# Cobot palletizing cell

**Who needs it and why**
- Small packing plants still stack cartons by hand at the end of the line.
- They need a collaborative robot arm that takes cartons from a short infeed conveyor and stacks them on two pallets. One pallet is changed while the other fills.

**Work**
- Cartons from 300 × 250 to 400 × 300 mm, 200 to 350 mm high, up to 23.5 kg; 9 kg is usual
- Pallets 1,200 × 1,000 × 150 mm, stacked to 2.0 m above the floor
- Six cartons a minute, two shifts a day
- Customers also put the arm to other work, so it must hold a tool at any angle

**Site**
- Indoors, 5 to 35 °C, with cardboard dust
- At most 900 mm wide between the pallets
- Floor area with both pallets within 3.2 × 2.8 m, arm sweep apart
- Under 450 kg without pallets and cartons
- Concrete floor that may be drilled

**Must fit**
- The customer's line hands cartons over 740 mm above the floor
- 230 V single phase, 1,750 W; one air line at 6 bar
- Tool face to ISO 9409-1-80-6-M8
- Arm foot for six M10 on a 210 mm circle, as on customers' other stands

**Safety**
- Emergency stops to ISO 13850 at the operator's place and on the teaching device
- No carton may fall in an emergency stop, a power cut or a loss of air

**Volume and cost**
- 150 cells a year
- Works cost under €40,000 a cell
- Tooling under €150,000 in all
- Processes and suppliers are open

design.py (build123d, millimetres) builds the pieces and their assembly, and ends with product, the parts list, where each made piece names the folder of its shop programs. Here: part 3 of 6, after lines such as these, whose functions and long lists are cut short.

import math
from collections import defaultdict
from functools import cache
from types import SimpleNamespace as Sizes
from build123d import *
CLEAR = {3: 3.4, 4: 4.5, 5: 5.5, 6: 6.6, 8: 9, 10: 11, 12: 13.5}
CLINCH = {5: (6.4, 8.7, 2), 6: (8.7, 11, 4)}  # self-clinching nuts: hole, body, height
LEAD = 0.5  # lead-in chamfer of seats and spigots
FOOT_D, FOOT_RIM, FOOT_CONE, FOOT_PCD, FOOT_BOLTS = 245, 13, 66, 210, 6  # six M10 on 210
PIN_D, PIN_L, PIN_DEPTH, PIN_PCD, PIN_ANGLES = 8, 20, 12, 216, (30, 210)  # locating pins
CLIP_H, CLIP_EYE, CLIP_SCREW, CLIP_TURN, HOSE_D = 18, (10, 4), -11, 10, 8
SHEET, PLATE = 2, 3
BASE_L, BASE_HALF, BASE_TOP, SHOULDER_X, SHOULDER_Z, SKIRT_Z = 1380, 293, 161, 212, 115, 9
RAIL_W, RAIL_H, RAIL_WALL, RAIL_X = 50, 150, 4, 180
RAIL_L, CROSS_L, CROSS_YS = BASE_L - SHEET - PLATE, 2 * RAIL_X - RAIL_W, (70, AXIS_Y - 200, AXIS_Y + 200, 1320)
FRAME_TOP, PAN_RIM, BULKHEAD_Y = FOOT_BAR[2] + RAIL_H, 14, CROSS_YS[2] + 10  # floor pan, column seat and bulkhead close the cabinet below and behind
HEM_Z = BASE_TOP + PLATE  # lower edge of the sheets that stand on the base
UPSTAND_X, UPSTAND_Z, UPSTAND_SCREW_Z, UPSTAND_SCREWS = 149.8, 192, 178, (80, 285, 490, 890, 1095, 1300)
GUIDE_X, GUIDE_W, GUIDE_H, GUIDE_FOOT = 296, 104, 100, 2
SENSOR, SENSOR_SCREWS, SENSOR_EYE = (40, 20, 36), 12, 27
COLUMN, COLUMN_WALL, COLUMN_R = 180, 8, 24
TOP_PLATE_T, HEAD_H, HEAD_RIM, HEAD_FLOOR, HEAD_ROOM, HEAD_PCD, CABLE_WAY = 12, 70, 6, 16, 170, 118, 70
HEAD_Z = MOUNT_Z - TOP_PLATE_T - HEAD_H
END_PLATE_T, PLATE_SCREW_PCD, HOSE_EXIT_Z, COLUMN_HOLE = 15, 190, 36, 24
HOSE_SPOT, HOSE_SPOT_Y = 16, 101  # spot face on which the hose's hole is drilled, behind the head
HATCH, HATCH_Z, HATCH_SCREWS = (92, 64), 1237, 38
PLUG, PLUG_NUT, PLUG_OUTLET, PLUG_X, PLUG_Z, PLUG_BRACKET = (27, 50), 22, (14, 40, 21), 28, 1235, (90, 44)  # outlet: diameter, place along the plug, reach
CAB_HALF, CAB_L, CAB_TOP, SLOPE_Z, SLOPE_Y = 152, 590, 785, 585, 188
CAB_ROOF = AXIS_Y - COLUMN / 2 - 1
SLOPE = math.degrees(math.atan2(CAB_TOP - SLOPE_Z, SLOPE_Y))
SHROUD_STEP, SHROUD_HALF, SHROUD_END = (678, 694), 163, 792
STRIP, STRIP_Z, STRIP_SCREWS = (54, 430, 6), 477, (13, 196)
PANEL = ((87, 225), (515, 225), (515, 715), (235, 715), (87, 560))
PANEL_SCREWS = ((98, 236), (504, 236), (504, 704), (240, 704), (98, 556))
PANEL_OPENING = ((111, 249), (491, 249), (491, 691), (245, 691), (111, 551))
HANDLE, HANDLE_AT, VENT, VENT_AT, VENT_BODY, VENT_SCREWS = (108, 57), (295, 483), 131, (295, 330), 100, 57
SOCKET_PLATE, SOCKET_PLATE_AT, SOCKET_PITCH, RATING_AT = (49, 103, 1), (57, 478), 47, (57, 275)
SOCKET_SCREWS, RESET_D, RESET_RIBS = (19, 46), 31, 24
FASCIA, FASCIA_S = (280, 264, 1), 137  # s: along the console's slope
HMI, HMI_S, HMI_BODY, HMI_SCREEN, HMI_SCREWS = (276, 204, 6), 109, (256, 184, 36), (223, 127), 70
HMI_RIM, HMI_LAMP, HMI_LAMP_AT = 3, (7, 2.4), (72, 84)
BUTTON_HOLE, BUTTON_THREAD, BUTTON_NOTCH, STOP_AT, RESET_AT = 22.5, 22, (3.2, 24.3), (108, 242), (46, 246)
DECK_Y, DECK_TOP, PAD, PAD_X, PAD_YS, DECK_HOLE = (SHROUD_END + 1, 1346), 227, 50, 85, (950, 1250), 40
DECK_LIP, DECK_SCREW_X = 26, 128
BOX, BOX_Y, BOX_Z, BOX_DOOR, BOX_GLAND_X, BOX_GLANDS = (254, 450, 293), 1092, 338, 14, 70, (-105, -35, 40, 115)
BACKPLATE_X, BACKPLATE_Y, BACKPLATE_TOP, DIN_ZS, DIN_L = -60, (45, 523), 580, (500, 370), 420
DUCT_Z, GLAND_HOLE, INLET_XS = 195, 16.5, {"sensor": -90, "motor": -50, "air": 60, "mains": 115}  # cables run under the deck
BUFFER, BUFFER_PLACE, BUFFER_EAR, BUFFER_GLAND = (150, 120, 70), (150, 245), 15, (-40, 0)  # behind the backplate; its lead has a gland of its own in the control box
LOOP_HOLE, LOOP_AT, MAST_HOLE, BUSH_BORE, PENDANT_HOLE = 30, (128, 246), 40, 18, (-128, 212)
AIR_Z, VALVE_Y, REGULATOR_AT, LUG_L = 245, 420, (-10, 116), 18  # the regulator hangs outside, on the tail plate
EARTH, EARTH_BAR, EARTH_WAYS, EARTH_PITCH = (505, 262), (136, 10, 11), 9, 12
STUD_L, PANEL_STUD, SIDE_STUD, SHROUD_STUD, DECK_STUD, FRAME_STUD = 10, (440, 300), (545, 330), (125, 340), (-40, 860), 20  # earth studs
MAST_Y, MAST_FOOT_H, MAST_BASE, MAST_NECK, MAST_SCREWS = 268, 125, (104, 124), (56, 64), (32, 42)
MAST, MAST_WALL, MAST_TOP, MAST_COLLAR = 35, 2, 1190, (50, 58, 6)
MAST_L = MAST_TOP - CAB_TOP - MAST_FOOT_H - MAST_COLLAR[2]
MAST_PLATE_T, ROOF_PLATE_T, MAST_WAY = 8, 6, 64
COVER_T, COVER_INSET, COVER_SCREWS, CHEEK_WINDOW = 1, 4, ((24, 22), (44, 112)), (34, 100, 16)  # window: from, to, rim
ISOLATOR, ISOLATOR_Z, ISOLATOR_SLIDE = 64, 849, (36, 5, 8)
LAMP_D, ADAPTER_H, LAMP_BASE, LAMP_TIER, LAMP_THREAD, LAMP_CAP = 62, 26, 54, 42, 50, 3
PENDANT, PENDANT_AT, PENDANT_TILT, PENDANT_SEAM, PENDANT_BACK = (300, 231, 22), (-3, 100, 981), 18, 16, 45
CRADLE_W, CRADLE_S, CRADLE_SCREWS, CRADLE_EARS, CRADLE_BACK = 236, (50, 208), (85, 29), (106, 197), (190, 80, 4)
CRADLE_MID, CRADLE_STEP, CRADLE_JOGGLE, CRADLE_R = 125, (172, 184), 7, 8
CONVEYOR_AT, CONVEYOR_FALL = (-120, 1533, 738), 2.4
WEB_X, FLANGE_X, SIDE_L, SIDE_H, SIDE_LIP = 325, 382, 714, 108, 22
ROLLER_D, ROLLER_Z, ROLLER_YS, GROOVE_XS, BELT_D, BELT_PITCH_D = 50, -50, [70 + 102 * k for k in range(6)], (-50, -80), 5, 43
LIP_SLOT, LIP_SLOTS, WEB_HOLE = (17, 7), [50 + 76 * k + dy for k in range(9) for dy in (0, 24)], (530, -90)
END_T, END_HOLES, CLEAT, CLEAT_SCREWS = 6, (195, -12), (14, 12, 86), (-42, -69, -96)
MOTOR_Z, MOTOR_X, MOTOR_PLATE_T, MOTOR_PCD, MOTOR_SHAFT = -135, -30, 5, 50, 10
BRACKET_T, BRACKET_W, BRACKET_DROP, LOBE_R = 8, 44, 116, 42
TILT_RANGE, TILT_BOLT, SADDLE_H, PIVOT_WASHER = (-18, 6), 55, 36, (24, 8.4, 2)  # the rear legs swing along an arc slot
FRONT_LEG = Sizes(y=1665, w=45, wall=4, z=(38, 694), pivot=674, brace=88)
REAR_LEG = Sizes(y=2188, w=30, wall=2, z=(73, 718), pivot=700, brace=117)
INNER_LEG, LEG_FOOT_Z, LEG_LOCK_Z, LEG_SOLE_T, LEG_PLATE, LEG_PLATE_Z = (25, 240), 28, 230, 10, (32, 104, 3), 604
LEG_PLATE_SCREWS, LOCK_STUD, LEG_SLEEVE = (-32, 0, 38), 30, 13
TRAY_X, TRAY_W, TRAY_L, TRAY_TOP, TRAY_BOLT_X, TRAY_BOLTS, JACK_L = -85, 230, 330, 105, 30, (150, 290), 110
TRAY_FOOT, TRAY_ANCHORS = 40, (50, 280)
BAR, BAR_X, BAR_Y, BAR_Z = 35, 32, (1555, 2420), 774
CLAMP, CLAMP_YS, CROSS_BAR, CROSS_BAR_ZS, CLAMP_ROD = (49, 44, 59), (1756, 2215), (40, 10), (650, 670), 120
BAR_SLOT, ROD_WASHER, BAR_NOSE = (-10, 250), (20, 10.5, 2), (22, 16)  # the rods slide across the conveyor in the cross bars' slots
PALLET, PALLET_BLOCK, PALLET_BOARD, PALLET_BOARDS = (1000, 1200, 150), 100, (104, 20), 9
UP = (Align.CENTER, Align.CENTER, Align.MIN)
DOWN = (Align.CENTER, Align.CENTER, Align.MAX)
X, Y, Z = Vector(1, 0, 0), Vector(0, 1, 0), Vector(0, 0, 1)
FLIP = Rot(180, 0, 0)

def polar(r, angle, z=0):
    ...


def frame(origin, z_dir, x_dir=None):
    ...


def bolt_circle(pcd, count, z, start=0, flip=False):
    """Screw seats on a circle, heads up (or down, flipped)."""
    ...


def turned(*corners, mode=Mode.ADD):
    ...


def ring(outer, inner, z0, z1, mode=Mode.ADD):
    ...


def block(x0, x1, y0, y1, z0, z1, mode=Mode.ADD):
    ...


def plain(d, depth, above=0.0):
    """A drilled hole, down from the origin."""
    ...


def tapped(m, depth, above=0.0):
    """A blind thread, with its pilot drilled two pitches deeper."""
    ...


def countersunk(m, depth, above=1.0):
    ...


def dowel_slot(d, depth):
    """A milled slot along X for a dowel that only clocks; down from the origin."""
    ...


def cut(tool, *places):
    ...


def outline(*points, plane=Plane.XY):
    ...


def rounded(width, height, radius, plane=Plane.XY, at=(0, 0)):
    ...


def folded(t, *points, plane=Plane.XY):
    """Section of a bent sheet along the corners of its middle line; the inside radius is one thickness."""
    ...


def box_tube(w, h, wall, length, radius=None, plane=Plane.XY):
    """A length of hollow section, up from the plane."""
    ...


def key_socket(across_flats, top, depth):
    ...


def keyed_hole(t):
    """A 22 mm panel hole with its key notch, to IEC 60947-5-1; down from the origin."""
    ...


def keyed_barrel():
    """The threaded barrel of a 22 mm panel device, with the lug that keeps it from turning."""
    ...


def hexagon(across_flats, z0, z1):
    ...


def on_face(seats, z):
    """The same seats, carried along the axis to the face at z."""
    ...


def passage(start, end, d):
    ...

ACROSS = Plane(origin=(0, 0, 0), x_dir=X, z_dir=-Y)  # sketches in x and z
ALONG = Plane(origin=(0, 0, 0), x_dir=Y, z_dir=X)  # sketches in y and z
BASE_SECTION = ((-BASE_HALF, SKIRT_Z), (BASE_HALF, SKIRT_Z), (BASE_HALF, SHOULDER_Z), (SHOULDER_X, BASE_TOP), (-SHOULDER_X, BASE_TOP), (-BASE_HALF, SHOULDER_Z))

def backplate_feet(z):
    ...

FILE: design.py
def head_seats(z):
    return bolt_circle(HEAD_PCD, 8, z, 22.5)


def head_pins(z):
    return bolt_circle(HEAD_PCD, 2, z)


def make_column_end():
    inside = COLUMN - 2 * COLUMN_WALL - 0.4
    with BuildPart() as plate:
        extrude(rounded(inside, inside, COLUMN_R - COLUMN_WALL), END_PLATE_T)
        cut(plain(CABLE_WAY, END_PLATE_T), Pos(0, 0, END_PLATE_T))
        cut(plain(10, END_PLATE_T), *head_seats(END_PLATE_T))
        cut(plain(PIN_D, END_PLATE_T), *head_pins(END_PLATE_T))
    return plate.part


def make_plug_bracket():  # hangs from the end plate and holds the arm's connector behind the hatch
    (w, h), top = PLUG_BRACKET, HEAD_Z - END_PLATE_T - PLUG_Z
    with BuildPart() as bracket:
        block(-w / 2, w / 2, top - h, top, -PLATE, 0)
        fillet(bracket.edges().filter_by(Axis.Z).group_by(Axis.Y)[0], 10)
        cut(keyed_hole(PLATE), Pos())
    return bracket.part


def make_hatch():
    with BuildPart() as hatch:
        extrude(rounded(*HATCH, 5), PLATE)
        cut(countersunk(4, PLATE + 1), Pos(HATCH_SCREWS, 0, PLATE), Pos(-HATCH_SCREWS, 0, PLATE))
    return hatch.part


def head_body(stock=0.0):
    """Flares, in a hollow curve, from the column's square to the round of the top plate."""
    def section(z):
        rise = max(z, 0) / (HEAD_H - HEAD_RIM)
        share = (rise + rise**2) / 2 + min(z, 0) / 200
        width, radius = COLUMN + 4 + (FOOT_D - 2 - COLUMN - 4) * share, COLUMN_R + 2 + (FOOT_D / 2 - 3 - COLUMN_R - 2) * share
        return rounded(width, width, radius, Plane.XY.offset(z))
    with BuildPart(mode=Mode.PRIVATE) as body:
        loft([section((HEAD_H - HEAD_RIM) * k / 2) for k in range(3)])
        if stock:
            loft([section(-stock), section(0)])
        extrude(section(HEAD_H - HEAD_RIM), HEAD_RIM + stock, taper=-1.2)
    return body.part


def plate_screw_seats(z):
    return bolt_circle(PLATE_SCREW_PCD, 2, z, 150)


def make_column_head():  # one dowel locates it in a hole, the other clocks it in a slot
    with BuildPart() as head:
        add(head_body())
        turned((0, 0), (CABLE_WAY, 0), (CABLE_WAY, HEAD_FLOOR), (HEAD_ROOM, HEAD_FLOOR), (HEAD_ROOM, HEAD_H), (0, HEAD_H), mode=Mode.SUBTRACT)
        cut(plain(CLEAR[10], HEAD_FLOOR), *head_seats(HEAD_FLOOR))
        cut(plain(PIN_D, HEAD_FLOOR), head_pins(HEAD_FLOOR)[0])
        cut(dowel_slot(PIN_D, HEAD_FLOOR), head_pins(HEAD_FLOOR)[1])
        cut(tapped(10, 17.5), *bolt_circle(FOOT_PCD, FOOT_BOLTS, HEAD_H))
        cut(tapped(6, 10), *plate_screw_seats(HEAD_H))
        cut(plain(HOSE_SPOT, FOOT_D / 2 - HOSE_SPOT_Y), hose_exit := frame((0, FOOT_D / 2, HOSE_EXIT_Z), Y))
        cut(plain(HOSE_D + 4, 50), hose_exit)
    return head.part


def make_top_plate():
    with BuildPart() as plate:
        turned((CABLE_WAY + 30, 0), (FOOT_D, 0, LEAD), (FOOT_D, TOP_PLATE_T, LEAD), (CABLE_WAY + 30, TOP_PLATE_T, 1))
        cut(plain(CLEAR[10], TOP_PLATE_T), *bolt_circle(FOOT_PCD, FOOT_BOLTS, TOP_PLATE_T))
        cut(plain(PIN_D, TOP_PLATE_T), *[Pos(polar(PIN_PCD / 2, angle, TOP_PLATE_T)) for angle in PIN_ANGLES])
        cut(countersunk(6, TOP_PLATE_T), *plate_screw_seats(TOP_PLATE_T - 0.3))
    return plate.part


def make_column_collar():
    with BuildPart() as collar_:
        extrude(rounded(COLUMN + 22, COLUMN + 22, 14), 5)
        extrude(rounded(COLUMN, COLUMN, COLUMN_R), 5, mode=Mode.SUBTRACT)
    return collar_.part


# ================================================================ station: cabinet
CONSOLE = Pos(0, 0, SLOPE_Z) * Rot(SLOPE, 0, 0)  # x across, y up the slope, z out of it
BROW = (math.tan(math.radians(45 - SLOPE / 2)), math.tan(math.radians(SLOPE / 2)))  # how far the slope's two corners move for each mm inward


def mast_screw_seats(z):
    return [Pos(sx * MAST_SCREWS[0], sy * MAST_SCREWS[1], z) * FLIP for sx in (-1, 1) for sy in (-1, 1)]

def make_cabinet_front():
    h = SHEET / 2
    with BuildPart() as front:
        extrude(folded(SHEET, (h, GUIDE_FOOT), (h, SLOPE_Z - h * BROW[0]), (SLOPE_Y + h * BROW[1], CAB_TOP - h), (CAB_ROOF, CAB_TOP - h), plane=ALONG), CAB_HALF, both=True)
        extrude(outline((-BASE_HALF, GUIDE_FOOT), (BASE_HALF, GUIDE_FOOT), *BASE_SECTION[2:], plane=ACROSS), SHEET, dir=Y)
        extrude(rounded(HMI_BODY[0] + 1, HMI_BODY[1] + 1, 2, Plane(CONSOLE), (0, HMI_S)), -SHEET, mode=Mode.SUBTRACT)
        cut(plain(BUTTON_HOLE, SHEET), CONSOLE * Pos(*STOP_AT, 0), CONSOLE * Pos(*RESET_AT, 0))
        cut(plain(CLEAR[6], SHEET), *[Pos(0, MAST_Y, 0) * s for s in mast_screw_seats(CAB_TOP - SHEET)])
        cut(plain(MAST_HOLE, SHEET), Pos(0, MAST_Y, CAB_TOP))
        cut(plain(GLAND_HOLE, SHEET), Pos(*PENDANT_HOLE, CAB_TOP))
    return front.part


def make_cabinet_side(sockets):  # flat: x is the station's y, y its z
    knee, brow = Vector(SHEET, SLOPE_Z - SHEET * BROW[0]), Vector(SLOPE_Y + SHEET * BROW[1], CAB_TOP - SHEET)
    up, top = (brow - knee).normalized() * 2, Pos(0, 0, SHEET)
    with BuildPart() as side:
        extrude(outline((SHEET, HEM_Z), (CAB_L, HEM_Z), (CAB_L, brow.Y), (brow.X + 2, brow.Y), (brow.X - up.X, brow.Y - up.Y), (knee.X + up.X, knee.Y + up.Y), (SHEET, knee.Y - 2)), SHEET)
        extrude(outline(*PANEL_OPENING), SHEET, mode=Mode.SUBTRACT)
        cut(plain(CLINCH[6][0], SHEET), *[top * Pos(p) for p in PANEL_SCREWS])
        cut(plain(CLEAR[5], SHEET), *[top * Pos(y, UPSTAND_SCREW_Z) for y in UPSTAND_SCREWS[:3]])
        cut(plain(CLEAR[6], SHEET), *[top * Pos(CAB_L - STRIP_SCREWS[0], STRIP_Z + k * STRIP_SCREWS[1]) for k in (-1, 1)])
        if sockets:
            cut(plain(BUTTON_HOLE, SHEET), *[top * Pos(SOCKET_PLATE_AT) * Pos(0, k * SOCKET_PITCH / 2) for k in (-1, 1)])
            cut(plain(3, SHEET), *[top * Pos(SOCKET_PLATE_AT) * s for s in socket_screws(0)])
    return side.part


def make_clinch_nut(m):
    hole, body, height = CLINCH[m]
    with BuildPart() as nut:
        turned((m, -0.9), (hole, -0.9), (hole, 0), (body, 0), (body, height), (m, height))
    return nut.part


def make_joining_strip():
    with BuildPart() as strip:
        extrude(rounded(*STRIP[:2], 3), STRIP[2])
        cut(plain(6, STRIP[2]), *[Pos(i * STRIP_SCREWS[0], k * STRIP_SCREWS[1], STRIP[2]) for i in (-1, 1) for k in (-1, 1)])
    return strip.part


def make_shroud():
    h = SHEET / 2
    right = [(CAB_HALF - h, CAB_L + 0.5), (CAB_HALF - h, SHROUD_STEP[0]), (SHROUD_HALF - h, SHROUD_STEP[1]), (SHROUD_HALF - h, SHROUD_END - h)]
    with BuildPart() as shroud:
        extrude(folded(SHEET, *right, *[(-x, y) for x, y in right[::-1]], plane=Plane.XY.offset(HEM_Z)), CAB_TOP - SHEET - HEM_Z, dir=Z)
        block(-CAB_HALF, CAB_HALF, SHROUD_END - 2 * SHEET, SHROUD_END, BASE_TOP, DECK_TOP - SHEET, Mode.SUBTRACT)
        cut(plain(CLEAR[6], SHEET), *[frame((side * CAB_HALF, CAB_L + STRIP_SCREWS[0], STRIP_Z + k * STRIP_SCREWS[1]), X * side) for side in (-1, 1) for k in (-1, 1)])
        cut(plain(LOOP_HOLE, SHEET), frame((LOOP_AT[0], SHROUD_END, LOOP_AT[1]), Y))
    return shroud.part


def make_shroud_lid():
    inner = COLUMN / 2 + 1
    with BuildPart() as lid:
        extrude(outline((inner, CAB_ROOF + 0.5), (CAB_HALF, CAB_ROOF + 0.5), (CAB_HALF, SHROUD_STEP[0]), (SHROUD_HALF, SHROUD_STEP[1]), (SHROUD_HALF, SHROUD_END), (inner, SHROUD_END)), SHEET / 2, both=True)
    return lid.part


def vent_screws():
    return [Pos(i * VENT_SCREWS, k * VENT_SCREWS, 0) for i in (-1, 1) for k in (-1, 1)]


def make_side_panel():
    with BuildPart() as panel:
        extrude(outline(*PANEL), SHEET)
        extrude(rounded(HANDLE[0] - 11.6, HANDLE[1] - 11.6, 2, at=HANDLE_AT), SHEET, mode=Mode.SUBTRACT)
        extrude(rounded(VENT_BODY + 1, VENT_BODY + 1, 2, at=VENT_AT), SHEET, mode=Mode.SUBTRACT)
        cut(plain(CLEAR[6], SHEET), *[Pos(*p, SHEET) for p in PANEL_SCREWS])
        cut(plain(CLEAR[4], SHEET), *[Pos(*VENT_AT, SHEET) * s for s in vent_screws()])
    return panel.part


def make_handle():
    w, h = HANDLE[0] - 12, HANDLE[1] - 12
    with BuildPart() as handle:
        extrude(rounded(*HANDLE, 3), 2.5)
        extrude(rounded(w, h, 2), -22)
        extrude(rounded(w - 3, h - 3, 2, Plane.XY.offset(2.5)), -23, mode=Mode.SUBTRACT)
        for side in (-1, 1):  # barbs
            extrude(outline((side * h / 2, -SHEET), (side * (h / 2 + 0.8), -SHEET), (side * h / 2, -SHEET - 5), plane=ALONG), 12, both=True)
    return handle.part


def make_vent():  # filter fan under its hood, which is open below
    with BuildPart() as vent:
        extrude(rounded(VENT, VENT, 4), 20)
        chamfer(vent.faces().sort_by(Axis.Z)[-1].edges(), 1.5)
        extrude(rounded(VENT_BODY, VENT_BODY, 3), -40)
        block(-VENT_BODY / 2, VENT_BODY / 2, -VENT / 2, VENT_BODY / 2, 3, 17, Mode.SUBTRACT)
        cut(plain(VENT_BODY - 10, 45), Pos(0, 0, 5))
        cut(plain(4, 10), *[s * FLIP for s in vent_screws()])
    return vent.part


def socket_screws(z):
    return [Pos(i * SOCKET_SCREWS[0], k * SOCKET_SCREWS[1], z) for i in (-1, 1) for k in (-1, 1)]


def make_socket_plate():
    with BuildPart() as plate:
        extrude(rounded(*SOCKET_PLATE[:2], 3), SOCKET_PLATE[2])
        cut(plain(BUTTON_HOLE, SOCKET_PLATE[2]), *[Pos(0, k * SOCKET_PITCH / 2, SOCKET_PLATE[2]) for k in (-1, 1)])
        cut(plain(CLEAR[3], SOCKET_PLATE[2]), *socket_screws(SOCKET_PLATE[2]))
    return plate.part


def make_rating_plate():
    with BuildPart() as plate:
        extrude(rounded(*SOCKET_PLATE[:2], 3), SOCKET_PLATE[2])
    return plate.part


def make_panel_fitting(*front):
    """A 22 mm panel device: its threaded barrel, and the corners of what shows in front."""
    with BuildPart() as fitting:
        turned((0, -18), (BUTTON_THREAD, -18, 0.8), (BUTTON_THREAD, 0), *front)
    return fitting.part


def make_reset_button():
    with BuildPart() as button:
        add(make_panel_fitting((RESET_D, 0), (RESET_D, 14, 1.5), (0, 14)))
        cut(plain(1.6, 12), *bolt_circle(RESET_D + 0.6, RESET_RIBS, 14))  # flutes
    return button.part


def make_stop_head():  # a mushroom with a hollow across it, for the twist that releases it
    with BuildPart() as head:
        with BuildSketch(Plane.XZ):
            with BuildLine():
                Polyline((0, 45), (0, 16), (12, 16), (12, 24))
                RadiusArc((12, 24), (19, 33), 10)
                RadiusArc((19, 33), (12, 43.5), -9)
                RadiusArc((12, 43.5), (0, 45), -50)
            make_face()
        revolve(axis=Axis.Z)
        add(passage((-20, 20, 62), (20, -20, 62), 40), mode=Mode.SUBTRACT)
    return head.part


def make_contact_block(depth):
    with BuildPart() as nut:
        extrude(rounded(30, 30, 6), -depth)
        cut(plain(BUTTON_THREAD, 18), Pos())
    return nut.part


def make_fascia():
    with BuildPart() as fascia:
        extrude(rounded(*FASCIA[:2], 8, at=(0, FASCIA_S)), FASCIA[2])
        extrude(rounded(HMI_BODY[0] + 1, HMI_BODY[1] + 1, 2, at=(0, HMI_S)), FASCIA[2], mode=Mode.SUBTRACT)
        cut(plain(BUTTON_HOLE, FASCIA[2]), Pos(*STOP_AT, FASCIA[2]), Pos(*RESET_AT, FASCIA[2]))
    return fascia.part


def make_touch_panel():
    with BuildPart() as panel:
        extrude(rounded(HMI[0] - 3, HMI[1] - 3, 6.5), HMI[2])
        chamfer(panel.faces().sort_by(Axis.Z)[-1].edges(), 1)
        extrude(rounded(*HMI[:2], 8), HMI_RIM)
        extrude(rounded(*HMI_LAMP, 1, Plane.XY.offset(HMI[2]), HMI_LAMP_AT), -1, mode=Mode.SUBTRACT)
        extrude(rounded(*HMI_BODY[:2], 3), -HMI_BODY[2])
        extrude(rounded(*HMI_SCREEN, 1, Plane.XY.offset(HMI[2])), -2, mode=Mode.SUBTRACT)
        cut(plain(5, 10), *[Pos(k * HMI_SCREWS, 0, -HMI_BODY[2]) * FLIP for k in (-1, 1)])
    return panel.part


def make_screen(size):
    with BuildPart() as screen:
        extrude(rounded(size[0] - 2.4, size[1] - 2.4, 1), 1.5)
    return screen.part


def make_panel_bracket():  # a bridge over the touch panel's back; its legs bear on the console from behind
    x, back, feet = HMI_BODY[0] / 2 + 6, -HMI_BODY[2] - SHEET / 2, -FASCIA[2] - SHEET
    with BuildPart() as bracket:
        extrude(folded(SHEET, (-x, feet), (-x, back), (x, back), (x, feet), plane=ACROSS), 30, both=True)
        cut(plain(CLEAR[5], SHEET), *[Pos(k * HMI_SCREWS, 0, -HMI_BODY[2]) for k in (-1, 1)])
    return bracket.part


def make_deck():
    h, x = SHEET / 2, CAB_HALF - SHEET / 2
    with BuildPart() as deck:
        extrude(folded(SHEET, (-x, HEM_Z), (-x, DECK_TOP - h), (x, DECK_TOP - h), (x, HEM_Z), plane=ACROSS.offset(-DECK_Y[0])), DECK_Y[1] - DECK_Y[0], dir=Y)
        cut(plain(CLEAR[5], SHEET), *[frame((side * CAB_HALF, y, UPSTAND_SCREW_Z), X * side) for side in (-1, 1) for y in UPSTAND_SCREWS[3::2]])
        cut(plain(CLEAR[6], SHEET), *[Pos(side * PAD_X, y, DECK_TOP) for side in (-1, 1) for y in PAD_YS])
        cut(plain(CLEAR[5], SHEET), *deck_screws())
        cut(plain(DECK_HOLE, SHEET), Pos(0, BOX_Y, DECK_TOP))
    return deck.part


def deck_screws():
    return [Pos(side * DECK_SCREW_X, DECK_Y[1] - DECK_LIP / 2, DECK_TOP) for side in (-1, 1)]


def make_deck_end():  # its lip is screwed under the deck
    x, y, z = UPSTAND_X - PLATE - 1, DECK_Y[1] - SHEET / 2, DECK_TOP - 1.5 * SHEET
    with BuildPart() as end:
        extrude(folded(SHEET, (y, HEM_Z), (y, z), (DECK_Y[1] - DECK_LIP, z), plane=ALONG), x, both=True)
        cut(plain(GLAND_HOLE, SHEET), *[frame((x, DECK_Y[1], DUCT_Z), Y) for x in INLET_XS.values()])
        cut(plain(CLINCH[5][0], 2 * SHEET), *deck_screws())
    return end.part


def make_gland():  # M16 x 1.5, also as the air line's bulkhead
    with BuildPart() as gland:
        turned((0, -10), (16, -10, 0.8), (16, 0), (19, 0), (19, 20, 3), (0, 20))
        hexagon(20, 0, 12)
        cut(plain(10, 30), Pos(0, 0, 20))
    return gland.part


def make_gland_nut():
    with BuildPart() as nut:
        hexagon(22, -5, 0)
        cut(plain(16, 5), Pos())
    return nut.part


def make_deck_pad():
    with BuildPart() as pad:
        extrude(rounded(PAD, PAD, 3), PLATE)
        cut(plain(CLEAR[6], PLATE), Pos(0, 0, PLATE))
    return pad.part


BOX_FEET = [Pos(side * PAD_X, y - BOX_Y, DECK_TOP + PLATE - BOX_Z) * FLIP for side in (-1, 1) for y in PAD_YS]


def make_control_box():  # the arm's controller, on its two feet
    half, drop = BOX[0] / 2, DECK_TOP + PLATE - BOX_Z
    with BuildPart() as box:
        extrude(rounded(BOX[0] - BOX_DOOR, BOX[1] - 6, 4, at=(-BOX_DOOR / 2, 0)), BOX[2] - 4)
        for y in PAD_YS:
            legs = ((-half + 8, drop), (-65, drop), (-45, -22), (45, -22), (65, drop), (half - 8, drop), (half - 34, 0), (-half + 34, 0))
            extrude(outline(*legs, plane=ACROSS.offset(BOX_Y - y)), 18, both=True)
        grip = ((-95, 0), (-72, 0), (-58, 36), (58, 36), (72, 0), (95, 0), (68, 56), (-68, 56))
        extrude(outline(*[(y, z + BOX[2] - 4) for y, z in grip], plane=ALONG.offset(-20)), 12, both=True)
        with Locations(*[(BOX_GLAND_X, y, 0) for y in BOX_GLANDS], BUFFER_GLAND):
            Cylinder(15, 24, align=DOWN)
        extrude(rounded(BOX[1], BOX[2], 3, ALONG.offset(half - BOX_DOOR), (0, BOX[2] / 2)), BOX_DOOR)  # door
        for y in (-95, 95):  # hooks for the pendant
            add([passage((half, y, 207), (half + 12, y, 207), 12), passage((half + 12, y, 207), (half + 16, y, 207), 24)])
        add(passage((half, -170, 147), (half + 3, -170, 147), 28))  # lock
        add(passage((half + 1, -170, 147), (half + 3, -170, 147), 16), mode=Mode.SUBTRACT)
        cut(plain(6, 12), *BOX_FEET)
    return box.part


def din_screws():
    middle = sum(BACKPLATE_Y) / 2
    return [frame((BACKPLATE_X, middle + k * (DIN_L / 2 - 10), z), X) for z in DIN_ZS for k in (-1, 1)]


def air_screws(unit):
    return [unit * Pos(k * 32, 30, 0) for k in (-1, 1)]


def earth_screws(z):
    return [Pos(k * (EARTH_BAR[0] / 2 - 7), 0, z) for k in (-1, 1)]


def earth_way(number, side=0):
    """The middle of one of the earth bar's terminals, counted from the top, or its mouth on the front (-1) or rear (1) side."""
    return Pos((number - (EARTH_WAYS - 1) / 2) * EARTH_PITCH, side * EARTH_BAR[1] / 2, 4.5)


VALVE_AT, EARTH_AT = frame((BACKPLATE_X, VALVE_Y, AIR_Z), X, Y), frame((BACKPLATE_X, *EARTH), X, -Z)

BUFFER_AT = frame((BACKPLATE_X - PLATE, *BUFFER_PLACE), -X, Y)
FRAME_EARTH = frame((FRAME_STUD, CROSS_YS[1] + RAIL_W / 2, FRAME_TOP - 25), Y, Z)
SIDE_EARTH, SHROUD_EARTH = frame((CAB_HALF - SHEET, *SIDE_STUD), -X, -Z), frame((SHROUD_STUD[0], SHROUD_END - SHEET, SHROUD_STUD[1]), -Y, -Z)
PANEL_EARTHS = {side: frame((side * CAB_HALF, *PANEL_STUD), -X * side, -Z) for side in (-1, 1)}
DECK_EARTH = frame((*DECK_STUD, DECK_TOP - SHEET), -Z, -Y)


def make_earth_stud():  # ISO 13918 PT, M5
    with BuildPart() as stud:
        turned((0, 0), (6.5, 0), (6.5, 1), (4.5, 1), (4.5, 2), (5, 2), (5, STUD_L, 0.5), (0, STUD_L))
    return stud.part


def make_lock_washer():  # toothed, M5
    with BuildPart() as washer:
        ring(10, 5.3, 0, 1)
    return washer.part


def make_earth_lug():  # on its lock washer
    with BuildPart() as lug:
        ring(10, 5.3, 1, 2)
        block(4, LUG_L, -2, 2, 1, 2)
        add(passage((LUG_L - 9, 0, 3.5), (LUG_L, 0, 3.5), 4.5))
    return lug.part


def make_earth_bar():  # a screw terminal for each earth wire
    with BuildPart() as bar:
        Box(*EARTH_BAR, align=UP)
        for k in range(EARTH_WAYS):
            add(passage(earth_way(k, -1).position, earth_way(k, 1).position, 4.5), mode=Mode.SUBTRACT)
            with Locations(on_face([earth_way(k)], EARTH_BAR[2])):
                Cylinder(3.5, 3, align=UP)
        cut(plain(CLEAR[5], EARTH_BAR[2]), *earth_screws(EARTH_BAR[2]))
    return bar.part


def make_grommet(hole):  # its lip snaps through a sheet that lies under z = 0
    with BuildPart() as grommet:
        turned((hole - 4, 2), (hole - 1, 2), (hole + 2, 0), (hole, 0), (hole, -SHEET), (hole + 5, -SHEET), (hole + 5, -SHEET - 2, 1), (hole - 4, -SHEET - 2))
    return grommet.part


def buffer_screws(z):
    return [BUFFER_AT * Pos(k * (BUFFER[0] + BUFFER_EAR) / 2, 0, z) for k in (-1, 1)]


def make_buffer():
    with BuildPart() as buffer:
        extrude(rounded(*BUFFER[:2], 4), BUFFER[2])
        extrude(rounded(BUFFER[0] + 2 * BUFFER_EAR, BUFFER[1] - 20, 4), SHEET)
        cut(plain(CLEAR[5], SHEET), *[BUFFER_AT.inverse() * s for s in buffer_screws(SHEET)])
    return buffer.part


def make_backplate():
    x, z = BACKPLATE_X - PLATE / 2, FRAME_TOP + SHEET + PLATE / 2
    with BuildPart() as plate:
        extrude(folded(PLATE, (x - 25, BACKPLATE_TOP), (x, BACKPLATE_TOP), (x, z), (-BACKPLATE_X - 12, z), plane=ACROSS.offset(-BACKPLATE_Y[0])), BACKPLATE_Y[1] - BACKPLATE_Y[0], dir=Y)
        cut(plain(CLINCH[5][0], PLATE), *din_screws(), *air_screws(VALVE_AT), *[EARTH_AT * s for s in earth_screws(0)], *buffer_screws(0))
        cut(plain(CLEAR[4], PLATE), *backplate_feet(z + PLATE / 2))
    return plate.part


def make_din_rail():  # EN 60715 top hat, 35 x 7.5, along X
    hat = ((-13.5, 0), (13.5, 0), (13.5, 6.5), (17.5, 6.5), (17.5, 7.5), (12.5, 7.5), (12.5, 1), (-12.5, 1), (-12.5, 7.5), (-17.5, 7.5), (-17.5, 6.5), (-13.5, 6.5))
    with BuildPart() as rail:
        extrude(outline(*hat, plane=ALONG), DIN_L / 2, both=True)
        cut(plain(CLEAR[5], 1), *[Pos(k * (DIN_L / 2 - 10), 0, 1) for k in (-1, 1)])
    return rail.part


def make_din_device(size):  # clips over the rail
    w, h, depth = size
    side = ((-h / 2, 3), (-18.5, 3), (-16.8, 6.4), (-17.6, 6.5), (-17.6, 7.5), (17.6, 7.5), (17.6, 6.5), (16.8, 6.4), (18.5, 3), (h / 2, 3), (h / 2, 0.7 * depth), (0.3 * h, 0.7 * depth), (0.3 * h, depth),
            (-0.3 * h, depth), (-0.3 * h, 0.7 * depth), (-h / 2, 0.7 * depth))
    with BuildPart() as device:
        extrude(outline(*side, plane=ALONG), w / 2, both=True)
        cut(plain(3.5, 5), *[Pos((i + 0.5) * w / round(w / 22) - w / 2, k * 0.4 * h, 0.7 * depth) for i in range(round(w / 22)) for k in (-1, 1)])  # terminals
    return device.part


def make_air_unit(bowl):  # filter regulator with its shut-off, or the valve with its coil
    with BuildPart() as unit:
        block(-40, 40, 18, 42, 0, 3)
        block(-22, 22, -20, 42, 0, 50)
        add(passage((0, -20, 26), (0, -20 - bowl, 26), 36))
        add(passage((-34, 0, 26), (34, 0, 26), 16))
        add(passage((-34, 0, 26), (34, 0, 26), HOSE_D), mode=Mode.SUBTRACT)
        cut(plain(CLEAR[5], 3), *air_screws(Pos(0, 0, 3)))
    return unit.part


# ================================================================ station: mast
def mast_face(k):
    """A sloping face of the mast foot, 0 to 3 from the front round: z out of it, y up it, the origin on its top edge."""
    neck, base = MAST_NECK[1 - k % 2] / 2, MAST_BASE[1 - k % 2] / 2
    return Rot(0, 0, 90 * k) * Pos(0, -neck, MAST_FOOT_H) * Rot(math.degrees(math.atan2(MAST_FOOT_H, base - neck)), 0, 0)


ISOLATOR_SEAT = mast_face(0) * Pos(0, ISOLATOR_Z - CAB_TOP - MAST_FOOT_H - 2, 0)


def mast_slant(k):
    return math.hypot(MAST_FOOT_H, (MAST_BASE[1 - k] - MAST_NECK[1 - k]) / 2)


def mast_half_width(k, down):
    """Of the front (0) or side (1) face, so far down it."""
    return (MAST_NECK[k] + (MAST_BASE[k] - MAST_NECK[k]) * down / mast_slant(k)) / 2


def make_mast_foot():  # front, top and back; two cheeks close its sides
    t, hem = SHEET, mast_slant(0) - 0.5
    half = lambda down: mast_half_width(0, down) - t - 0.2
    corner = (t / 2 * math.tan(math.asin(MAST_FOOT_H / mast_slant(0)) / 2) - MAST_NECK[1] / 2, MAST_FOOT_H - t / 2)
    front = [tuple((mast_face(0) * Pos(0, -hem, -t / 2)).position)[1:], corner]
    wing = [(half(0), -6), (half(8), -8), (half(hem), -hem)]
    with BuildPart() as foot:
        extrude(folded(t, *front, *[(-y, z) for y, z in front[::-1]], plane=ALONG), half(0), both=True)
        for face in (Plane(mast_face(0)), Plane(mast_face(2))):
            extrude(outline(*wing, *[(-x, y) for x, y in wing[::-1]], plane=face), t, dir=-face.z_dir)
        cut(plain(COLUMN_HOLE, t), Pos(0, 0, MAST_FOOT_H))
        cut(keyed_hole(t), ISOLATOR_SEAT)
    return foot.part


def cheek_outline(top, bottom, inset):
    edge = [(mast_half_width(1, down) - inset, -down) for down in (top, bottom)]
    return outline(*edge, *[(-x, y) for x, y in edge[::-1]])


def cover_screws(z):
    return [Pos(side * x, -down, z) for x, down in COVER_SCREWS for side in (-1, 1)]


def make_mast_cheek():  # its window opens on the isolator's terminals
    with BuildPart() as cheek:
        extrude(cheek_outline(0.5, mast_slant(1) - 0.5, 0.3), SHEET, dir=-Z)
        extrude(cheek_outline(*CHEEK_WINDOW), SHEET, dir=-Z, mode=Mode.SUBTRACT)
        cut(plain(3, SHEET), *cover_screws(0))
    return cheek.part


def make_mast_cover():
    with BuildPart() as cover:
        extrude(cheek_outline(COVER_INSET, mast_slant(1) - COVER_INSET, COVER_INSET), COVER_T, dir=Z)
        fillet(cover.edges().filter_by(Axis.Z), 3)
        cut(plain(CLEAR[3], COVER_T), *cover_screws(COVER_T))
    return cover.part


def make_mast_plate():  # welded into the foot's mouth
    with BuildPart() as plate:
        extrude(rounded(MAST_BASE[0] - 2 * SHEET - 3.25, MAST_BASE[1] - 2 * SHEET - 4.04, 3), MAST_PLATE_T)
        cut(plain(MAST_WAY, MAST_PLATE_T), Pos(0, 0, MAST_PLATE_T))
        cut(plain(6, MAST_PLATE_T), *mast_screw_seats(0))
    return plate.part


def make_roof_plate():  # carries the mast across to the cabinet's sides
    half, length = CAB_HALF - SHEET, MAST_BASE[1] / 2
    with BuildPart() as plate:
        block(-half, half, -length, length, 0, ROOF_PLATE_T)
        block(-half, PENDANT_HOLE[0] + 18, -length, PENDANT_HOLE[1] - MAST_Y + 18, 0, ROOF_PLATE_T, Mode.SUBTRACT)  # room for the gland's nut
        cut(plain(MAST_WAY, ROOF_PLATE_T), Pos(0, 0, ROOF_PLATE_T))
        cut(plain(CLEAR[6], ROOF_PLATE_T), *mast_screw_seats(0))
    return plate.part


def make_mast_collar():
    with BuildPart() as plate:
        extrude(rounded(*MAST_COLLAR[:2], 3), MAST_COLLAR[2])
        cut(plain(COLUMN_HOLE, MAST_COLLAR[2]), Pos(0, 0, MAST_COLLAR[2]))
    return plate.part


def make_mast():
    with BuildPart() as mast:
        box_tube(MAST, MAST, MAST_WALL, MAST_L)
    return mast.part


def make_lamp_adapter():
    with BuildPart() as adapter:
        turned((16, 0), (48, 0), (LAMP_D, ADAPTER_H - 6), (LAMP_D, ADAPTER_H, LEAD), (16, ADAPTER_H))
    return adapter.part


def make_lamp_base():
    with BuildPart() as base:
        turned((9, -20), (16, -20, 1), (16, 0), (LAMP_D, 0, 1), (LAMP_D, 7), (LAMP_D - 1.6, 7.5), (LAMP_D, 8), (LAMP_D, LAMP_BASE, 0.8), (LAMP_THREAD, LAMP_BASE), (LAMP_THREAD, LAMP_BASE + 8, 1), (0, LAMP_BASE + 8), (0, 10), (9, 10))
    return base.part


def make_lamp_tier(top):  # each is screwed onto the one below
    neck = [] if top else [(LAMP_THREAD, LAMP_TIER), (LAMP_THREAD, LAMP_TIER + 8, 1)]
    with BuildPart() as tier:
        turned((0, 10), (LAMP_THREAD, 10), (LAMP_THREAD, 0), (LAMP_D, 0, 0.8), (LAMP_D, LAMP_TIER, 0.8), *neck, (0, LAMP_TIER + 8 * bool(neck)))
    return tier.part


def make_lamp_cap():
    with BuildPart() as cap:
        turned((0, 0), (LAMP_D - 1.6, 0), (LAMP_D - 1.6, 1), (LAMP_D - 14, LAMP_CAP), (0, LAMP_CAP))
    return cap.part


def make_isolator():  # for single-hole mounting
    with BuildPart() as switch:
        extrude(rounded(ISOLATOR, ISOLATOR, 5), 5)
        keyed_barrel()
        block(-3, 3, -3, 3, 5, 17)  # square spindle
    return switch.part


def make_isolator_knob():
    with BuildPart() as knob:
        turned((0, 5), (43, 5), (42, 18, 2), (0, 18))
        extrude(rounded(46, 11, 4, Plane.XY.offset(12)), 24)
        block(-3, 3, -3, 3, 5, 17, Mode.SUBTRACT)
        add(make_isolator_slide(), mode=Mode.SUBTRACT)
    return knob.part


def make_isolator_slide():  # pulled out of the knob, it takes a padlock
    with BuildPart() as slide:
        extrude(rounded(*ISOLATOR_SLIDE[:2], 2, Plane.XY.offset(36 - ISOLATOR_SLIDE[2])), ISOLATOR_SLIDE[2] + 1)
        extrude(rounded(ISOLATOR_SLIDE[0] + 4, ISOLATOR_SLIDE[1], 2, Plane.XY.offset(36 - ISOLATOR_SLIDE[2])), 1.5)  # its foot keeps it in the knob
    return slide.part


PENDANT_FRAME = Pos(PENDANT_AT) * Rot(90 - PENDANT_TILT, 0, 0)  # on the screen: x across, y up it, z out of it
CRADLE_FRAME = Pos(-PENDANT_AT[0], 0, 0) * PENDANT_FRAME * Pos(0, 0, -PENDANT_BACK)
ARM_ROOT = (CRADLE_FRAME * Pos(0, CRADLE_MID, -SHEET - CRADLE_BACK[2])).position
PENDANT_SCREEN, PENDANT_SCREEN_S, PENDANT_STOP, PENDANT_POWER = (262, 164), 102, (-14, 208), (36, 208)


def cradle_screws(z):
    return [Pos(i * CRADLE_SCREWS[0], CRADLE_MID + k * CRADLE_SCREWS[1], z) for i in (-1, 1) for k in (-1, 1)]


def make_cradle_arm():  # along Z from the mast, mitred to the pendant's tilt
    length = MAST_Y - MAST / 2 - ARM_ROOT.Y
    with BuildPart() as arm:
        box_tube(MAST - 10, MAST + 15, MAST_WALL, length + MAST)
        split(bisect_by=Plane(Pos(0, 0, length) * Rot(-PENDANT_TILT, 0, 0)), keep=Keep.BOTTOM)
    return arm.part


def make_cradle_back():
    with BuildPart() as back:
        extrude(rounded(*CRADLE_BACK[:2], 5, at=(0, CRADLE_MID)), CRADLE_BACK[2])
        cut(plain(4, CRADLE_BACK[2]), *cradle_screws(CRADLE_BACK[2]))
    return back.part


def make_cradle():
    h, (low, top), back = SHEET / 2, CRADLE_S, -SHEET / 2 - CRADLE_JOGGLE
    with BuildPart() as cradle:
        extrude(folded(SHEET, (low - h, 20), (low - h, -h), (CRADLE_STEP[0], -h), (CRADLE_STEP[1], back), (top, back), plane=ALONG), CRADLE_W / 2, both=True)
        corners = [e for e in cradle.edges() if abs(e.length - SHEET) < 0.01 and (e.center().Y > top - 0.1 or e.center().Z > 19.9)]
        fillet(corners, CRADLE_R)
        extrude(outline((-45, low - 9), (45, low - 9), (45, low + 4), (28, low + 24), (-28, low + 24), (-45, low + 4)), 20, both=True, mode=Mode.SUBTRACT)  # way for the pendant's cable
        extrude(outline((-92, top), (-82, top - 10), (82, top - 10), (92, top)), 20, both=True, mode=Mode.SUBTRACT)
        cut(plain(CLEAR[4], SHEET), *cradle_screws(0))
        cut(plain(8.5, SHEET), *[Pos(k * CRADLE_EARS[0], CRADLE_EARS[1], -CRADLE_JOGGLE) for k in (-1, 1)])
    return cradle.part


def pendant_outline(z):
    w, h = PENDANT[0] / 2, PENDANT[1]
    with BuildSketch(Plane.XY.offset(z), mode=Mode.PRIVATE) as sketch:
        Polygon((-w, 0), (w, 0), (w, h - 26), (w - 72, h), (72 - w, h), (-w, h - 26), align=None)
        fillet(sketch.vertices(), 16)
    return sketch.sketch


def make_pendant():  # its front shell
    with BuildPart() as pendant:
        extrude(pendant_outline(0), -PENDANT_SEAM)
        fillet(pendant.faces().sort_by(Axis.Z)[-1].edges(), 6)
        extrude(rounded(*PENDANT_SCREEN, 1, at=(0, PENDANT_SCREEN_S)), -2, mode=Mode.SUBTRACT)
    return pendant.part


def make_pendant_back():
    t, shift = PENDANT[2], -PENDANT_AT[0]
    with BuildPart() as back:
        extrude(pendant_outline(-PENDANT_SEAM), PENDANT_SEAM - t)
        extrude(rounded(CRADLE_W, CRADLE_S[1] - CRADLE_S[0], 8, Plane.XY.offset(-t), (shift, sum(CRADLE_S) / 2)), t - PENDANT_BACK)
        chamfer(back.faces().sort_by(Axis.Z)[0].edges(), 2.5)
        block(shift - 94, shift + 94, CRADLE_MID - 40, CRADLE_MID + 40, -PENDANT_BACK, 4 - PENDANT_BACK, Mode.SUBTRACT)
        with Locations(*[(shift + k * CRADLE_EARS[0], CRADLE_EARS[1], -PENDANT_BACK) for k in (-1, 1)]):
            Cylinder(4, CRADLE_JOGGLE + 8, align=DOWN)
    return back.part


def make_power_button():
    with BuildPart() as button:
        turned((0, 0), (18, 0), (18, 2, 0.6), (13, 2), (13, 1.2), (0, 1.2))
    return button.part


def make_pendant_stop(head):
    with BuildPart() as stop:
        turned(*(((0, 3), (20, 3), (20, 8), (30, 10), (30, 18, 3), (0, 18)) if head else ((0, 0), (38, 0), (36, 3), (0, 3))))
    return stop.part


# ================================================================ conveyor
CONVEYOR = Pos(CONVEYOR_AT) * Rot(CONVEYOR_FALL, 0, 0)
WEB_IN = WEB_X - SHEET
MOTOR_AT = frame((MOTOR_X, ROLLER_YS[0], MOTOR_Z), -X, Y)  # on the gear motor's face, looking along its shaft
PICK_SENSOR_AT = frame((-176, 0, -54), -Y, Z)


def make_conveyor_side(side):
    h, to_frame = SHEET / 2, CONVEYOR.inverse()
    with BuildPart() as channel:
        extrude(folded(SHEET, (WEB_X - h, -SIDE_H), (WEB_X - h, -h), (FLANGE_X - h, -h), (FLANGE_X - h, -SIDE_LIP), plane=ACROSS), SIDE_L, dir=Y)
        cut(plain(CLEAR[8], SHEET), *[frame((WEB_X, y, ROLLER_Z), X) for y in ROLLER_YS])
        pivots = [(to_frame * Pos(0, leg.y, leg.pivot)).position for leg in (FRONT_LEG, REAR_LEG)]
        cut(plain(12, SHEET), *[frame((WEB_X, p.Y, p.Z), X) for p in pivots])
        cut(plain(6, SHEET), frame((WEB_X, *WEB_HOLE), X))
        with BuildSketch(ALONG.offset(FLANGE_X)):
            with Locations(*[(y, -13) for y in LIP_SLOTS]):
                SlotOverall(*LIP_SLOT)
        extrude(amount=-SHEET, mode=Mode.SUBTRACT)
        if side < 0:
            mirror(about=Plane.YZ, mode=Mode.REPLACE)
    return channel.part


def cleat_screws():
    return [frame((side * (WEB_IN - CLEAT[0] / 2), -END_T, z), -Y) for side in (-1, 1) for z in CLEAT_SCREWS]


def make_end_plate():
    right = ((WEB_X, -SIDE_H), (WEB_X, -SIDE_LIP), (FLANGE_X, -SIDE_LIP), (FLANGE_X, 0))
    with BuildPart() as plate:
        extrude(outline(*right, *[(-x, z) for x, z in right[::-1]], plane=ACROSS), END_T, dir=-Y)
        cut(plain(CLEAR[5], END_T), *cleat_screws())
        cut(plain(CLEAR[4], END_T), *[PICK_SENSOR_AT * Pos(k * SENSOR_SCREWS, 0, END_T) for k in (-1, 1)])
        cut(plain(6, END_T), *[frame((side * END_HOLES[0], -END_T, END_HOLES[1]), -Y) for side in (-1, 1)])
    return plate.part


def make_cleat():
    with BuildPart() as cleat:
        Box(*CLEAT, align=(Align.CENTER, Align.MIN, Align.CENTER))
        cut(plain(5, CLEAT[1]), *[frame((0, 0, z - CLEAT_SCREWS[1]), -Y) for z in CLEAT_SCREWS])
    return cleat.part


def motor_screws():
    return bolt_circle(MOTOR_PCD, 4, MOTOR_PLATE_T, 45)


def make_motor_plate():  # about the motor's shaft
    reach, top = -ROLLER_YS[0], MOTOR_Z - ROLLER_Z + ROLLER_D / 2 + 4
    with BuildPart() as plate:
        extrude(outline((reach, top), (-20, top), (32, -32), (32, 32), (-32, 32), (reach, MOTOR_Z + SIDE_H)), MOTOR_PLATE_T, dir=Z)
        cut(plain(MOTOR_SHAFT + 8, MOTOR_PLATE_T), Pos(0, 0, MOTOR_PLATE_T))
        cut(plain(CLEAR[5], MOTOR_PLATE_T), *motor_screws())
    return plate.part


def make_gear_motor():
    with BuildPart() as motor:
        extrude(rounded(60, 60, 8), -70)
        turned((0, -70), (52, -70), (52, -164), (60, -166), (60, -218, 6), (0, -218))
        with Locations((0, 0, -172)), PolarLocations(30, 12):
            Box(6, 4, 46, align=DOWN, mode=Mode.SUBTRACT)  # ribs of its end cover
        cut(plain(MOTOR_SHAFT + 0.1, 12), Pos())
        cut(plain(5, 10), *on_face(motor_screws(), 0))
    return motor.part


def make_motor_shaft():
    with BuildPart() as shaft:
        turned((0, -12), (MOTOR_SHAFT - 0.02, -12), (MOTOR_SHAFT - 0.02, 40, LEAD), (0, 40))
        block(MOTOR_SHAFT / 2 - 1, MOTOR_SHAFT, -5, 5, 14, 40, Mode.SUBTRACT)
    return shaft.part

def belt_groove(z):
    root, wide = BELT_PITCH_D - BELT_D, BELT_D / 2 + 0.5
    return [(ROLLER_D, z - wide), (root, z - wide), (root, z + wide), (ROLLER_D, z + wide)]


PULLEY_GROOVE = MOTOR_X - GROOVE_XS[0]
PULLEY_SCREW = frame((12, 0, PULLEY_GROOVE + 13), X)


def make_pulley():
    z = PULLEY_GROOVE
    with BuildPart() as pulley:
        turned((MOTOR_SHAFT, z - 7, LEAD), (ROLLER_D, z - 7, LEAD), *belt_groove(z), (ROLLER_D, z + 7, LEAD), (24, z + 7), (24, z + 19, LEAD), (MOTOR_SHAFT, z + 19))
        cut(plain(5, 9), PULLEY_SCREW)
    return pulley.part


def make_set_screw(m, length):  # ISO 4026
    with BuildPart() as screw:
        turned((0, -length), (m, -length, 0.14 * m), (m, 0), (0, 0))
        key_socket(m / 2, 0, 0.6 * m)
    return screw.part


def make_roller():  # along Z
    end = WEB_IN - 5
    with BuildPart() as roller:
        turned((14.1, -end), (ROLLER_D, -end, 1), *belt_groove(GROOVE_XS[1]), *belt_groove(GROOVE_XS[0]), (ROLLER_D, end, 1), (14.1, end), (14.1, end - 15), (35, end - 15), (35, 15 - end), (14.1, 15 - end))
    return roller.part


def make_roller_axle():
    with BuildPart() as axle:
        turned((0, -WEB_IN), (14, -WEB_IN, LEAD), (14, WEB_IN, LEAD), (0, WEB_IN))
        cut(plain(8, 18), Pos(0, 0, WEB_IN), Pos(0, 0, -WEB_IN) * FLIP)
    return axle.part


def make_belt(centres):  # stretched by 5 %, round the origin and (centres, 0)
    with BuildPart() as belt:
        with BuildSketch(mode=Mode.PRIVATE) as loop:
            with Locations((centres / 2, 0)):
                SlotCenterToCenter(centres, BELT_PITCH_D)
        with BuildSketch(Plane((centres / 2, BELT_PITCH_D / 2, 0), z_dir=X)):
            Circle(BELT_D / 2)
        sweep(path=loop.sketch.wire())
    return belt.part


def make_leg_bracket(lobed):  # flat: the pivot at the origin
    with BuildPart() as bracket:
        with BuildSketch():
            with Locations((0, 20)):
                RectangleRounded(BRACKET_W, BRACKET_DROP + 36, 4, align=(Align.CENTER, Align.MAX))
            if lobed:
                with Locations((-14, -BRACKET_DROP + 4)):
                    Circle(LOBE_R)
                SlotArc(Edge.make_circle(BRACKET_DROP, start_angle=270 + TILT_RANGE[0], end_angle=270 + TILT_RANGE[1]), CLEAR[8], mode=Mode.SUBTRACT)
        extrude(amount=BRACKET_T)
        cut(plain(8, BRACKET_T), Pos(0, 0, BRACKET_T), *[Pos(0, -BRACKET_DROP, BRACKET_T)] * (not lobed))
    return bracket.part


def make_tilt_bolt():  # DIN 603 M8: its square neck rides in the bracket's slot
    with BuildPart() as bolt:
        turned((0, -TILT_BOLT), (8, -TILT_BOLT, 0.6), (8, 0), (20, 0), (20, 1), (14, 3.4), (6, 4.5), (0, 4.5))
        block(-4, 4, -4, 4, -5, 0)
    return bolt.part


def make_saddle():  # round the rear leg, under the tilt knob
    h, y = PLATE / 2, (REAR_LEG.w + PLATE) / 2 + 0.5
    with BuildPart() as saddle:
        extrude(folded(PLATE, (-y, 4 - REAR_LEG.w), (-y, h), (y, h), (y, 4 - REAR_LEG.w), plane=ALONG), SADDLE_H / 2, both=True)
        cut(plain(CLEAR[8], PLATE), Pos(0, 0, PLATE))
    return saddle.part


def make_washer(d, bore, t):
    with BuildPart() as washer:
        ring(d, bore, 0, t)
    return washer.part


def sleeve_seats(leg):
    return [frame((leg.w / 2, 0, z), X) for z in (leg.pivot, leg.pivot - BRACKET_DROP)]


def make_leg_sleeve(leg):  # keeps the screw from crushing the leg
    with BuildPart() as sleeve:
        ring(LEG_SLEEVE, CLEAR[8], -leg.w, 0)
    return sleeve.part


def make_leg(leg):
    z0 = leg.z[0]
    with BuildPart() as tube:
        box_tube(leg.w, leg.w, leg.wall, leg.z[1] - z0)
        cut(plain(LEG_SLEEVE, leg.w), *[Pos(0, 0, -z0) * s for s in sleeve_seats(leg)])
        if leg is FRONT_LEG:
            cut(plain(4, leg.wall), *[frame((0, -leg.w / 2, LEG_PLATE_Z + dz - z0), -Y) for dz in LEG_PLATE_SCREWS])
        else:
            cut(plain(10, leg.wall), frame((leg.w / 2, 0, LEG_LOCK_Z - z0), X))
    return tube.part


def make_leg_brace(leg):
    with BuildPart() as brace:
        box_tube(leg.w, leg.w, leg.wall, 2 * (WEB_X + BRACKET_T))
    return brace.part


def make_leg_plate():
    with BuildPart() as plate:
        extrude(rounded(*LEG_PLATE[:2], 2), LEG_PLATE[2])
        cut(plain(CLEAR[4], LEG_PLATE[2]), *[Pos(0, dz, LEG_PLATE[2]) for dz in LEG_PLATE_SCREWS])
    return plate.part


def make_leg_sole():
    with BuildPart() as sole:
        extrude(rounded(FRONT_LEG.w, FRONT_LEG.w, 5), LEG_SOLE_T)
        cut(plain(10, LEG_SOLE_T), Pos(0, 0, LEG_SOLE_T))
    return sole.part


def make_lock_boss():
    with BuildPart() as boss:
        ring(20, 8, 0, 22)
    return boss.part


def make_inner_leg():
    with BuildPart() as leg:
        extrude(rounded(INNER_LEG[0], INNER_LEG[0], 3), INNER_LEG[1])
        cut(tapped(10, 26), FLIP)
    return leg.part


def make_levelling_foot():
    with BuildPart() as foot:
        turned((0, 0), (60, 0), (60, 5), (22, 12), (16, 12), (16, 17), (10, 17), (10, 50, 0.8), (0, 50))
    return foot.part


def make_knob(stud, neck):  # on its M8 stud, which points down; without one, it has an M8 thread
    thread = [(0, -stud), (8, -stud, 0.6)] if stud else [(0, neck + 8), (8, neck + 8)]
    with BuildPart() as knob:
        turned(*thread, (8, 0), (16, 0), (16, neck), (32, neck + 4), (32, neck + 16, 3), (0, neck + 16))
        cut(plain(9, 16), *bolt_circle(37, 6, neck + 16))
    return knob.part


def make_foot_tray():
    h, x, top = PLATE / 2, TRAY_W / 2 - PLATE / 2, TRAY_TOP
    with BuildPart() as tray:
        extrude(folded(PLATE, (-x - TRAY_FOOT, h), (-x, h), (-x, top - h), (x, top - h), (x, h), (x + TRAY_FOOT, h), plane=ACROSS), TRAY_L, dir=Y)
        cut(plain(CLEAR[12], PLATE), *[Pos(TRAY_BOLT_X, y, top) for y in TRAY_BOLTS])
        cut(plain(CLEAR[10], PLATE), *[Pos(side * (TRAY_W + TRAY_FOOT) / 2, y, PLATE) for side in (-1, 1) for y in TRAY_ANCHORS])  # for M10 floor anchors
    return tray.part


def make_cross_bar():
    with BuildPart() as bar:
        with BuildSketch():
            Rectangle(2 * WEB_IN, CROSS_BAR[0])
            with Locations((sum(BAR_SLOT) / 2, 0)):
                SlotCenterToCenter(BAR_SLOT[1] - BAR_SLOT[0], CLEAR[10], mode=Mode.SUBTRACT)
        extrude(amount=CROSS_BAR[1])
    return bar.part


def make_rod():
    with BuildPart() as rod:
        turned((0, 0), (10, 0, 0.6), (10, -CLAMP_ROD, 0.6), (0, -CLAMP_ROD))
    return rod.part


def make_nut(m, across_flats, height):  # ISO 4032
    with BuildPart() as nut:
        hexagon(across_flats, 0, height)
        cut(plain(m, height), Pos(0, 0, height))
    return nut.part


def make_bar_clamp():
    with BuildPart() as clamp:
        extrude(rounded(CLAMP[0], CLAMP[2], 5, ACROSS), CLAMP[1] / 2, both=True)
        extrude(rounded(BAR + 0.4, BAR + 0.4, 4.2, ACROSS, (0, 0.2)), CLAMP[1] / 2, both=True, mode=Mode.SUBTRACT)
        cut(plain(8, CLAMP[2] / 2), Pos(0, 0, CLAMP[2] / 2))
        cut(plain(10, CLAMP[2] / 2), Pos(0, 0, -CLAMP[2] / 2) * FLIP)
    return clamp.part


def make_clamp_lever():  # from the tip of its M8 stud
    with BuildPart() as lever:
        turned((0, 0), (8, 0, 0.6), (8, 16), (14, 16), (14, 28), (19, 30), (18, 50, 2), (0, 50))
        extrude(outline((0, 36), (22, 42), (62, 56), (62, 61), (20, 50), (0, 48), plane=ALONG), 5, both=True)
    return lever.part


def make_guide_bar():
    with BuildPart() as bar:
        box_tube(BAR, BAR, 2, BAR_Y[1] - BAR_Y[0], 4.5)
    return bar.part


def make_bar_plug(nose):
    with BuildPart() as plug:
        extrude(rounded(BAR, BAR, 4.5), 5)
        if nose:
            extrude(rounded(BAR_NOSE[0], BAR_NOSE[0], 4), 5 + BAR_NOSE[1])
        extrude(rounded(BAR - 3.92, BAR - 3.92, 2.54), -12)
    return plug.part


# ================================================================ what the cell works on
def make_pallet():
    (w, length, h), b, (board, t) = PALLET, PALLET_BLOCK, PALLET_BOARD
    with BuildPart() as pallet:
        for x in (0, (w - b) / 2, w - b):
            block(x, x + b, 0, length, 0, h - t)
            for y in (b, (length + b) / 2):
                block(x, x + b, y, y + (length - 3 * b) / 2, 24, h - t - 16, Mode.SUBTRACT)
        for k in range(PALLET_BOARDS):
            y = k * (length - board) / (PALLET_BOARDS - 1)
            block(0, w, y, y + board, h - t, h)
    return pallet.part


def make_carton(size):
    with BuildPart() as carton:
        Box(*size, align=UP)
        chamfer(carton.edges(), 1.5)
    return carton.part


# ================================================================ where each copy goes, and in what order
PLACES, BODIES, JOINS, JOINTS, COUPLES, DRIVES, CABLES = defaultdict(list), defaultdict(list), [], [], [], [], []
STANDARD_NAMES = {}
CAP, BUTTON, SUNK = ("Cap screw", "ISO4762"), ("Button screw", "ISO7380"), ("Sunk screw", "ISO10642")


def listed(vector):
    return [round(v, 5) + 0.0 for v in vector]


def axis_of(place, way=Z):
    return (place * Pos(way)).position - place.position


def put(piece, place=Pos(), body="station"):
    PLACES[piece].append(place)
    BODIES[body].append(name := f"{piece}-{len(PLACES[piece])}")
    return name


def step(copies, way=None, travel=0):
    entry = {"put": [copies] if isinstance(copies, str) else list(copies)}
    return entry if way is None else {**entry, "from": listed(way), "travel": travel}


def stretched(copy, how="opened"):
    return {"put": [copy], "in_place": how}


def group(name, steps, way, travel):
    return [{"group": name, "steps": steps}, step("@" + name, way, travel)]


def join(how, first, *others):
    JOINS.extend([first, other, how] for other in others)
    return first


def screws(kind, m, length, seats, at=Pos(), body="station"):
    """Screws on their seats: one step for those that come from the same side."""
    STANDARD_NAMES[piece := f"{kind[0]} M{m}x{length}"] = f"{kind[1]} M{m}x{length}"
    sides = defaultdict(list)
    for seat in seats:
        sides[tuple(listed(axis_of(at * seat)))].append(put(piece, at * seat, body))
    return [step(copies, way, length + 4) for way, copies in sides.items()]


def dowels(size, holder, seats, at=Pos(), body="station"):
    """Dowels pressed into the holder, with their upper ends on these seats."""
    d, length = size
    STANDARD_NAMES[piece := f"Dowel pin {d}x{length}"] = f"ISO2338 {d}x{length}"
    pins = [put(piece, at * seat * Pos(0, 0, -length), body) for seat in seats]
    join("press", holder, *pins)
    return step(pins, axis_of(at * seats[0]), length + 5)


def clinch(m, sheet, t, seats):
    """Nuts pressed into the back of a sheet, behind these screw seats."""
    nuts = [put(f"Clinch nut M{m}", seat * Pos(0, 0, -t) * FLIP) for seat in seats]
    join("press", sheet, *nuts)
    return step(nuts, -axis_of(seats[0]), 10)


def earth_point(sheet, at):
    """A stud welded to the bare sheet, with its toothed washer, lug and nut."""
    stack = [join("weld", put("Earth stud", at), sheet), put("Lock washer", at * Pos(0, 0, 1)), put("Earth lug", at * Pos(0, 0, 1)), put("Earth nut", at * Pos(0, 0, 3))]
    return [step(copy, axis_of(at), STUD_L + 4) for copy in stack]


def stop(body, at, point, way):
    return [body, listed((at * Pos(point)).position), listed(axis_of(at, Vector(way)).normalized())]


def cable(d, finish, *stops):
    CABLES.append({"d": d, "finish": finish, "through": list(stops)})


def lead(d, *stops, finish="black rubber"):
    """A cable that lies in the station, through (point, direction) pairs."""
    cable(d, finish, *[stop("station", Pos(), *s) for s in stops])
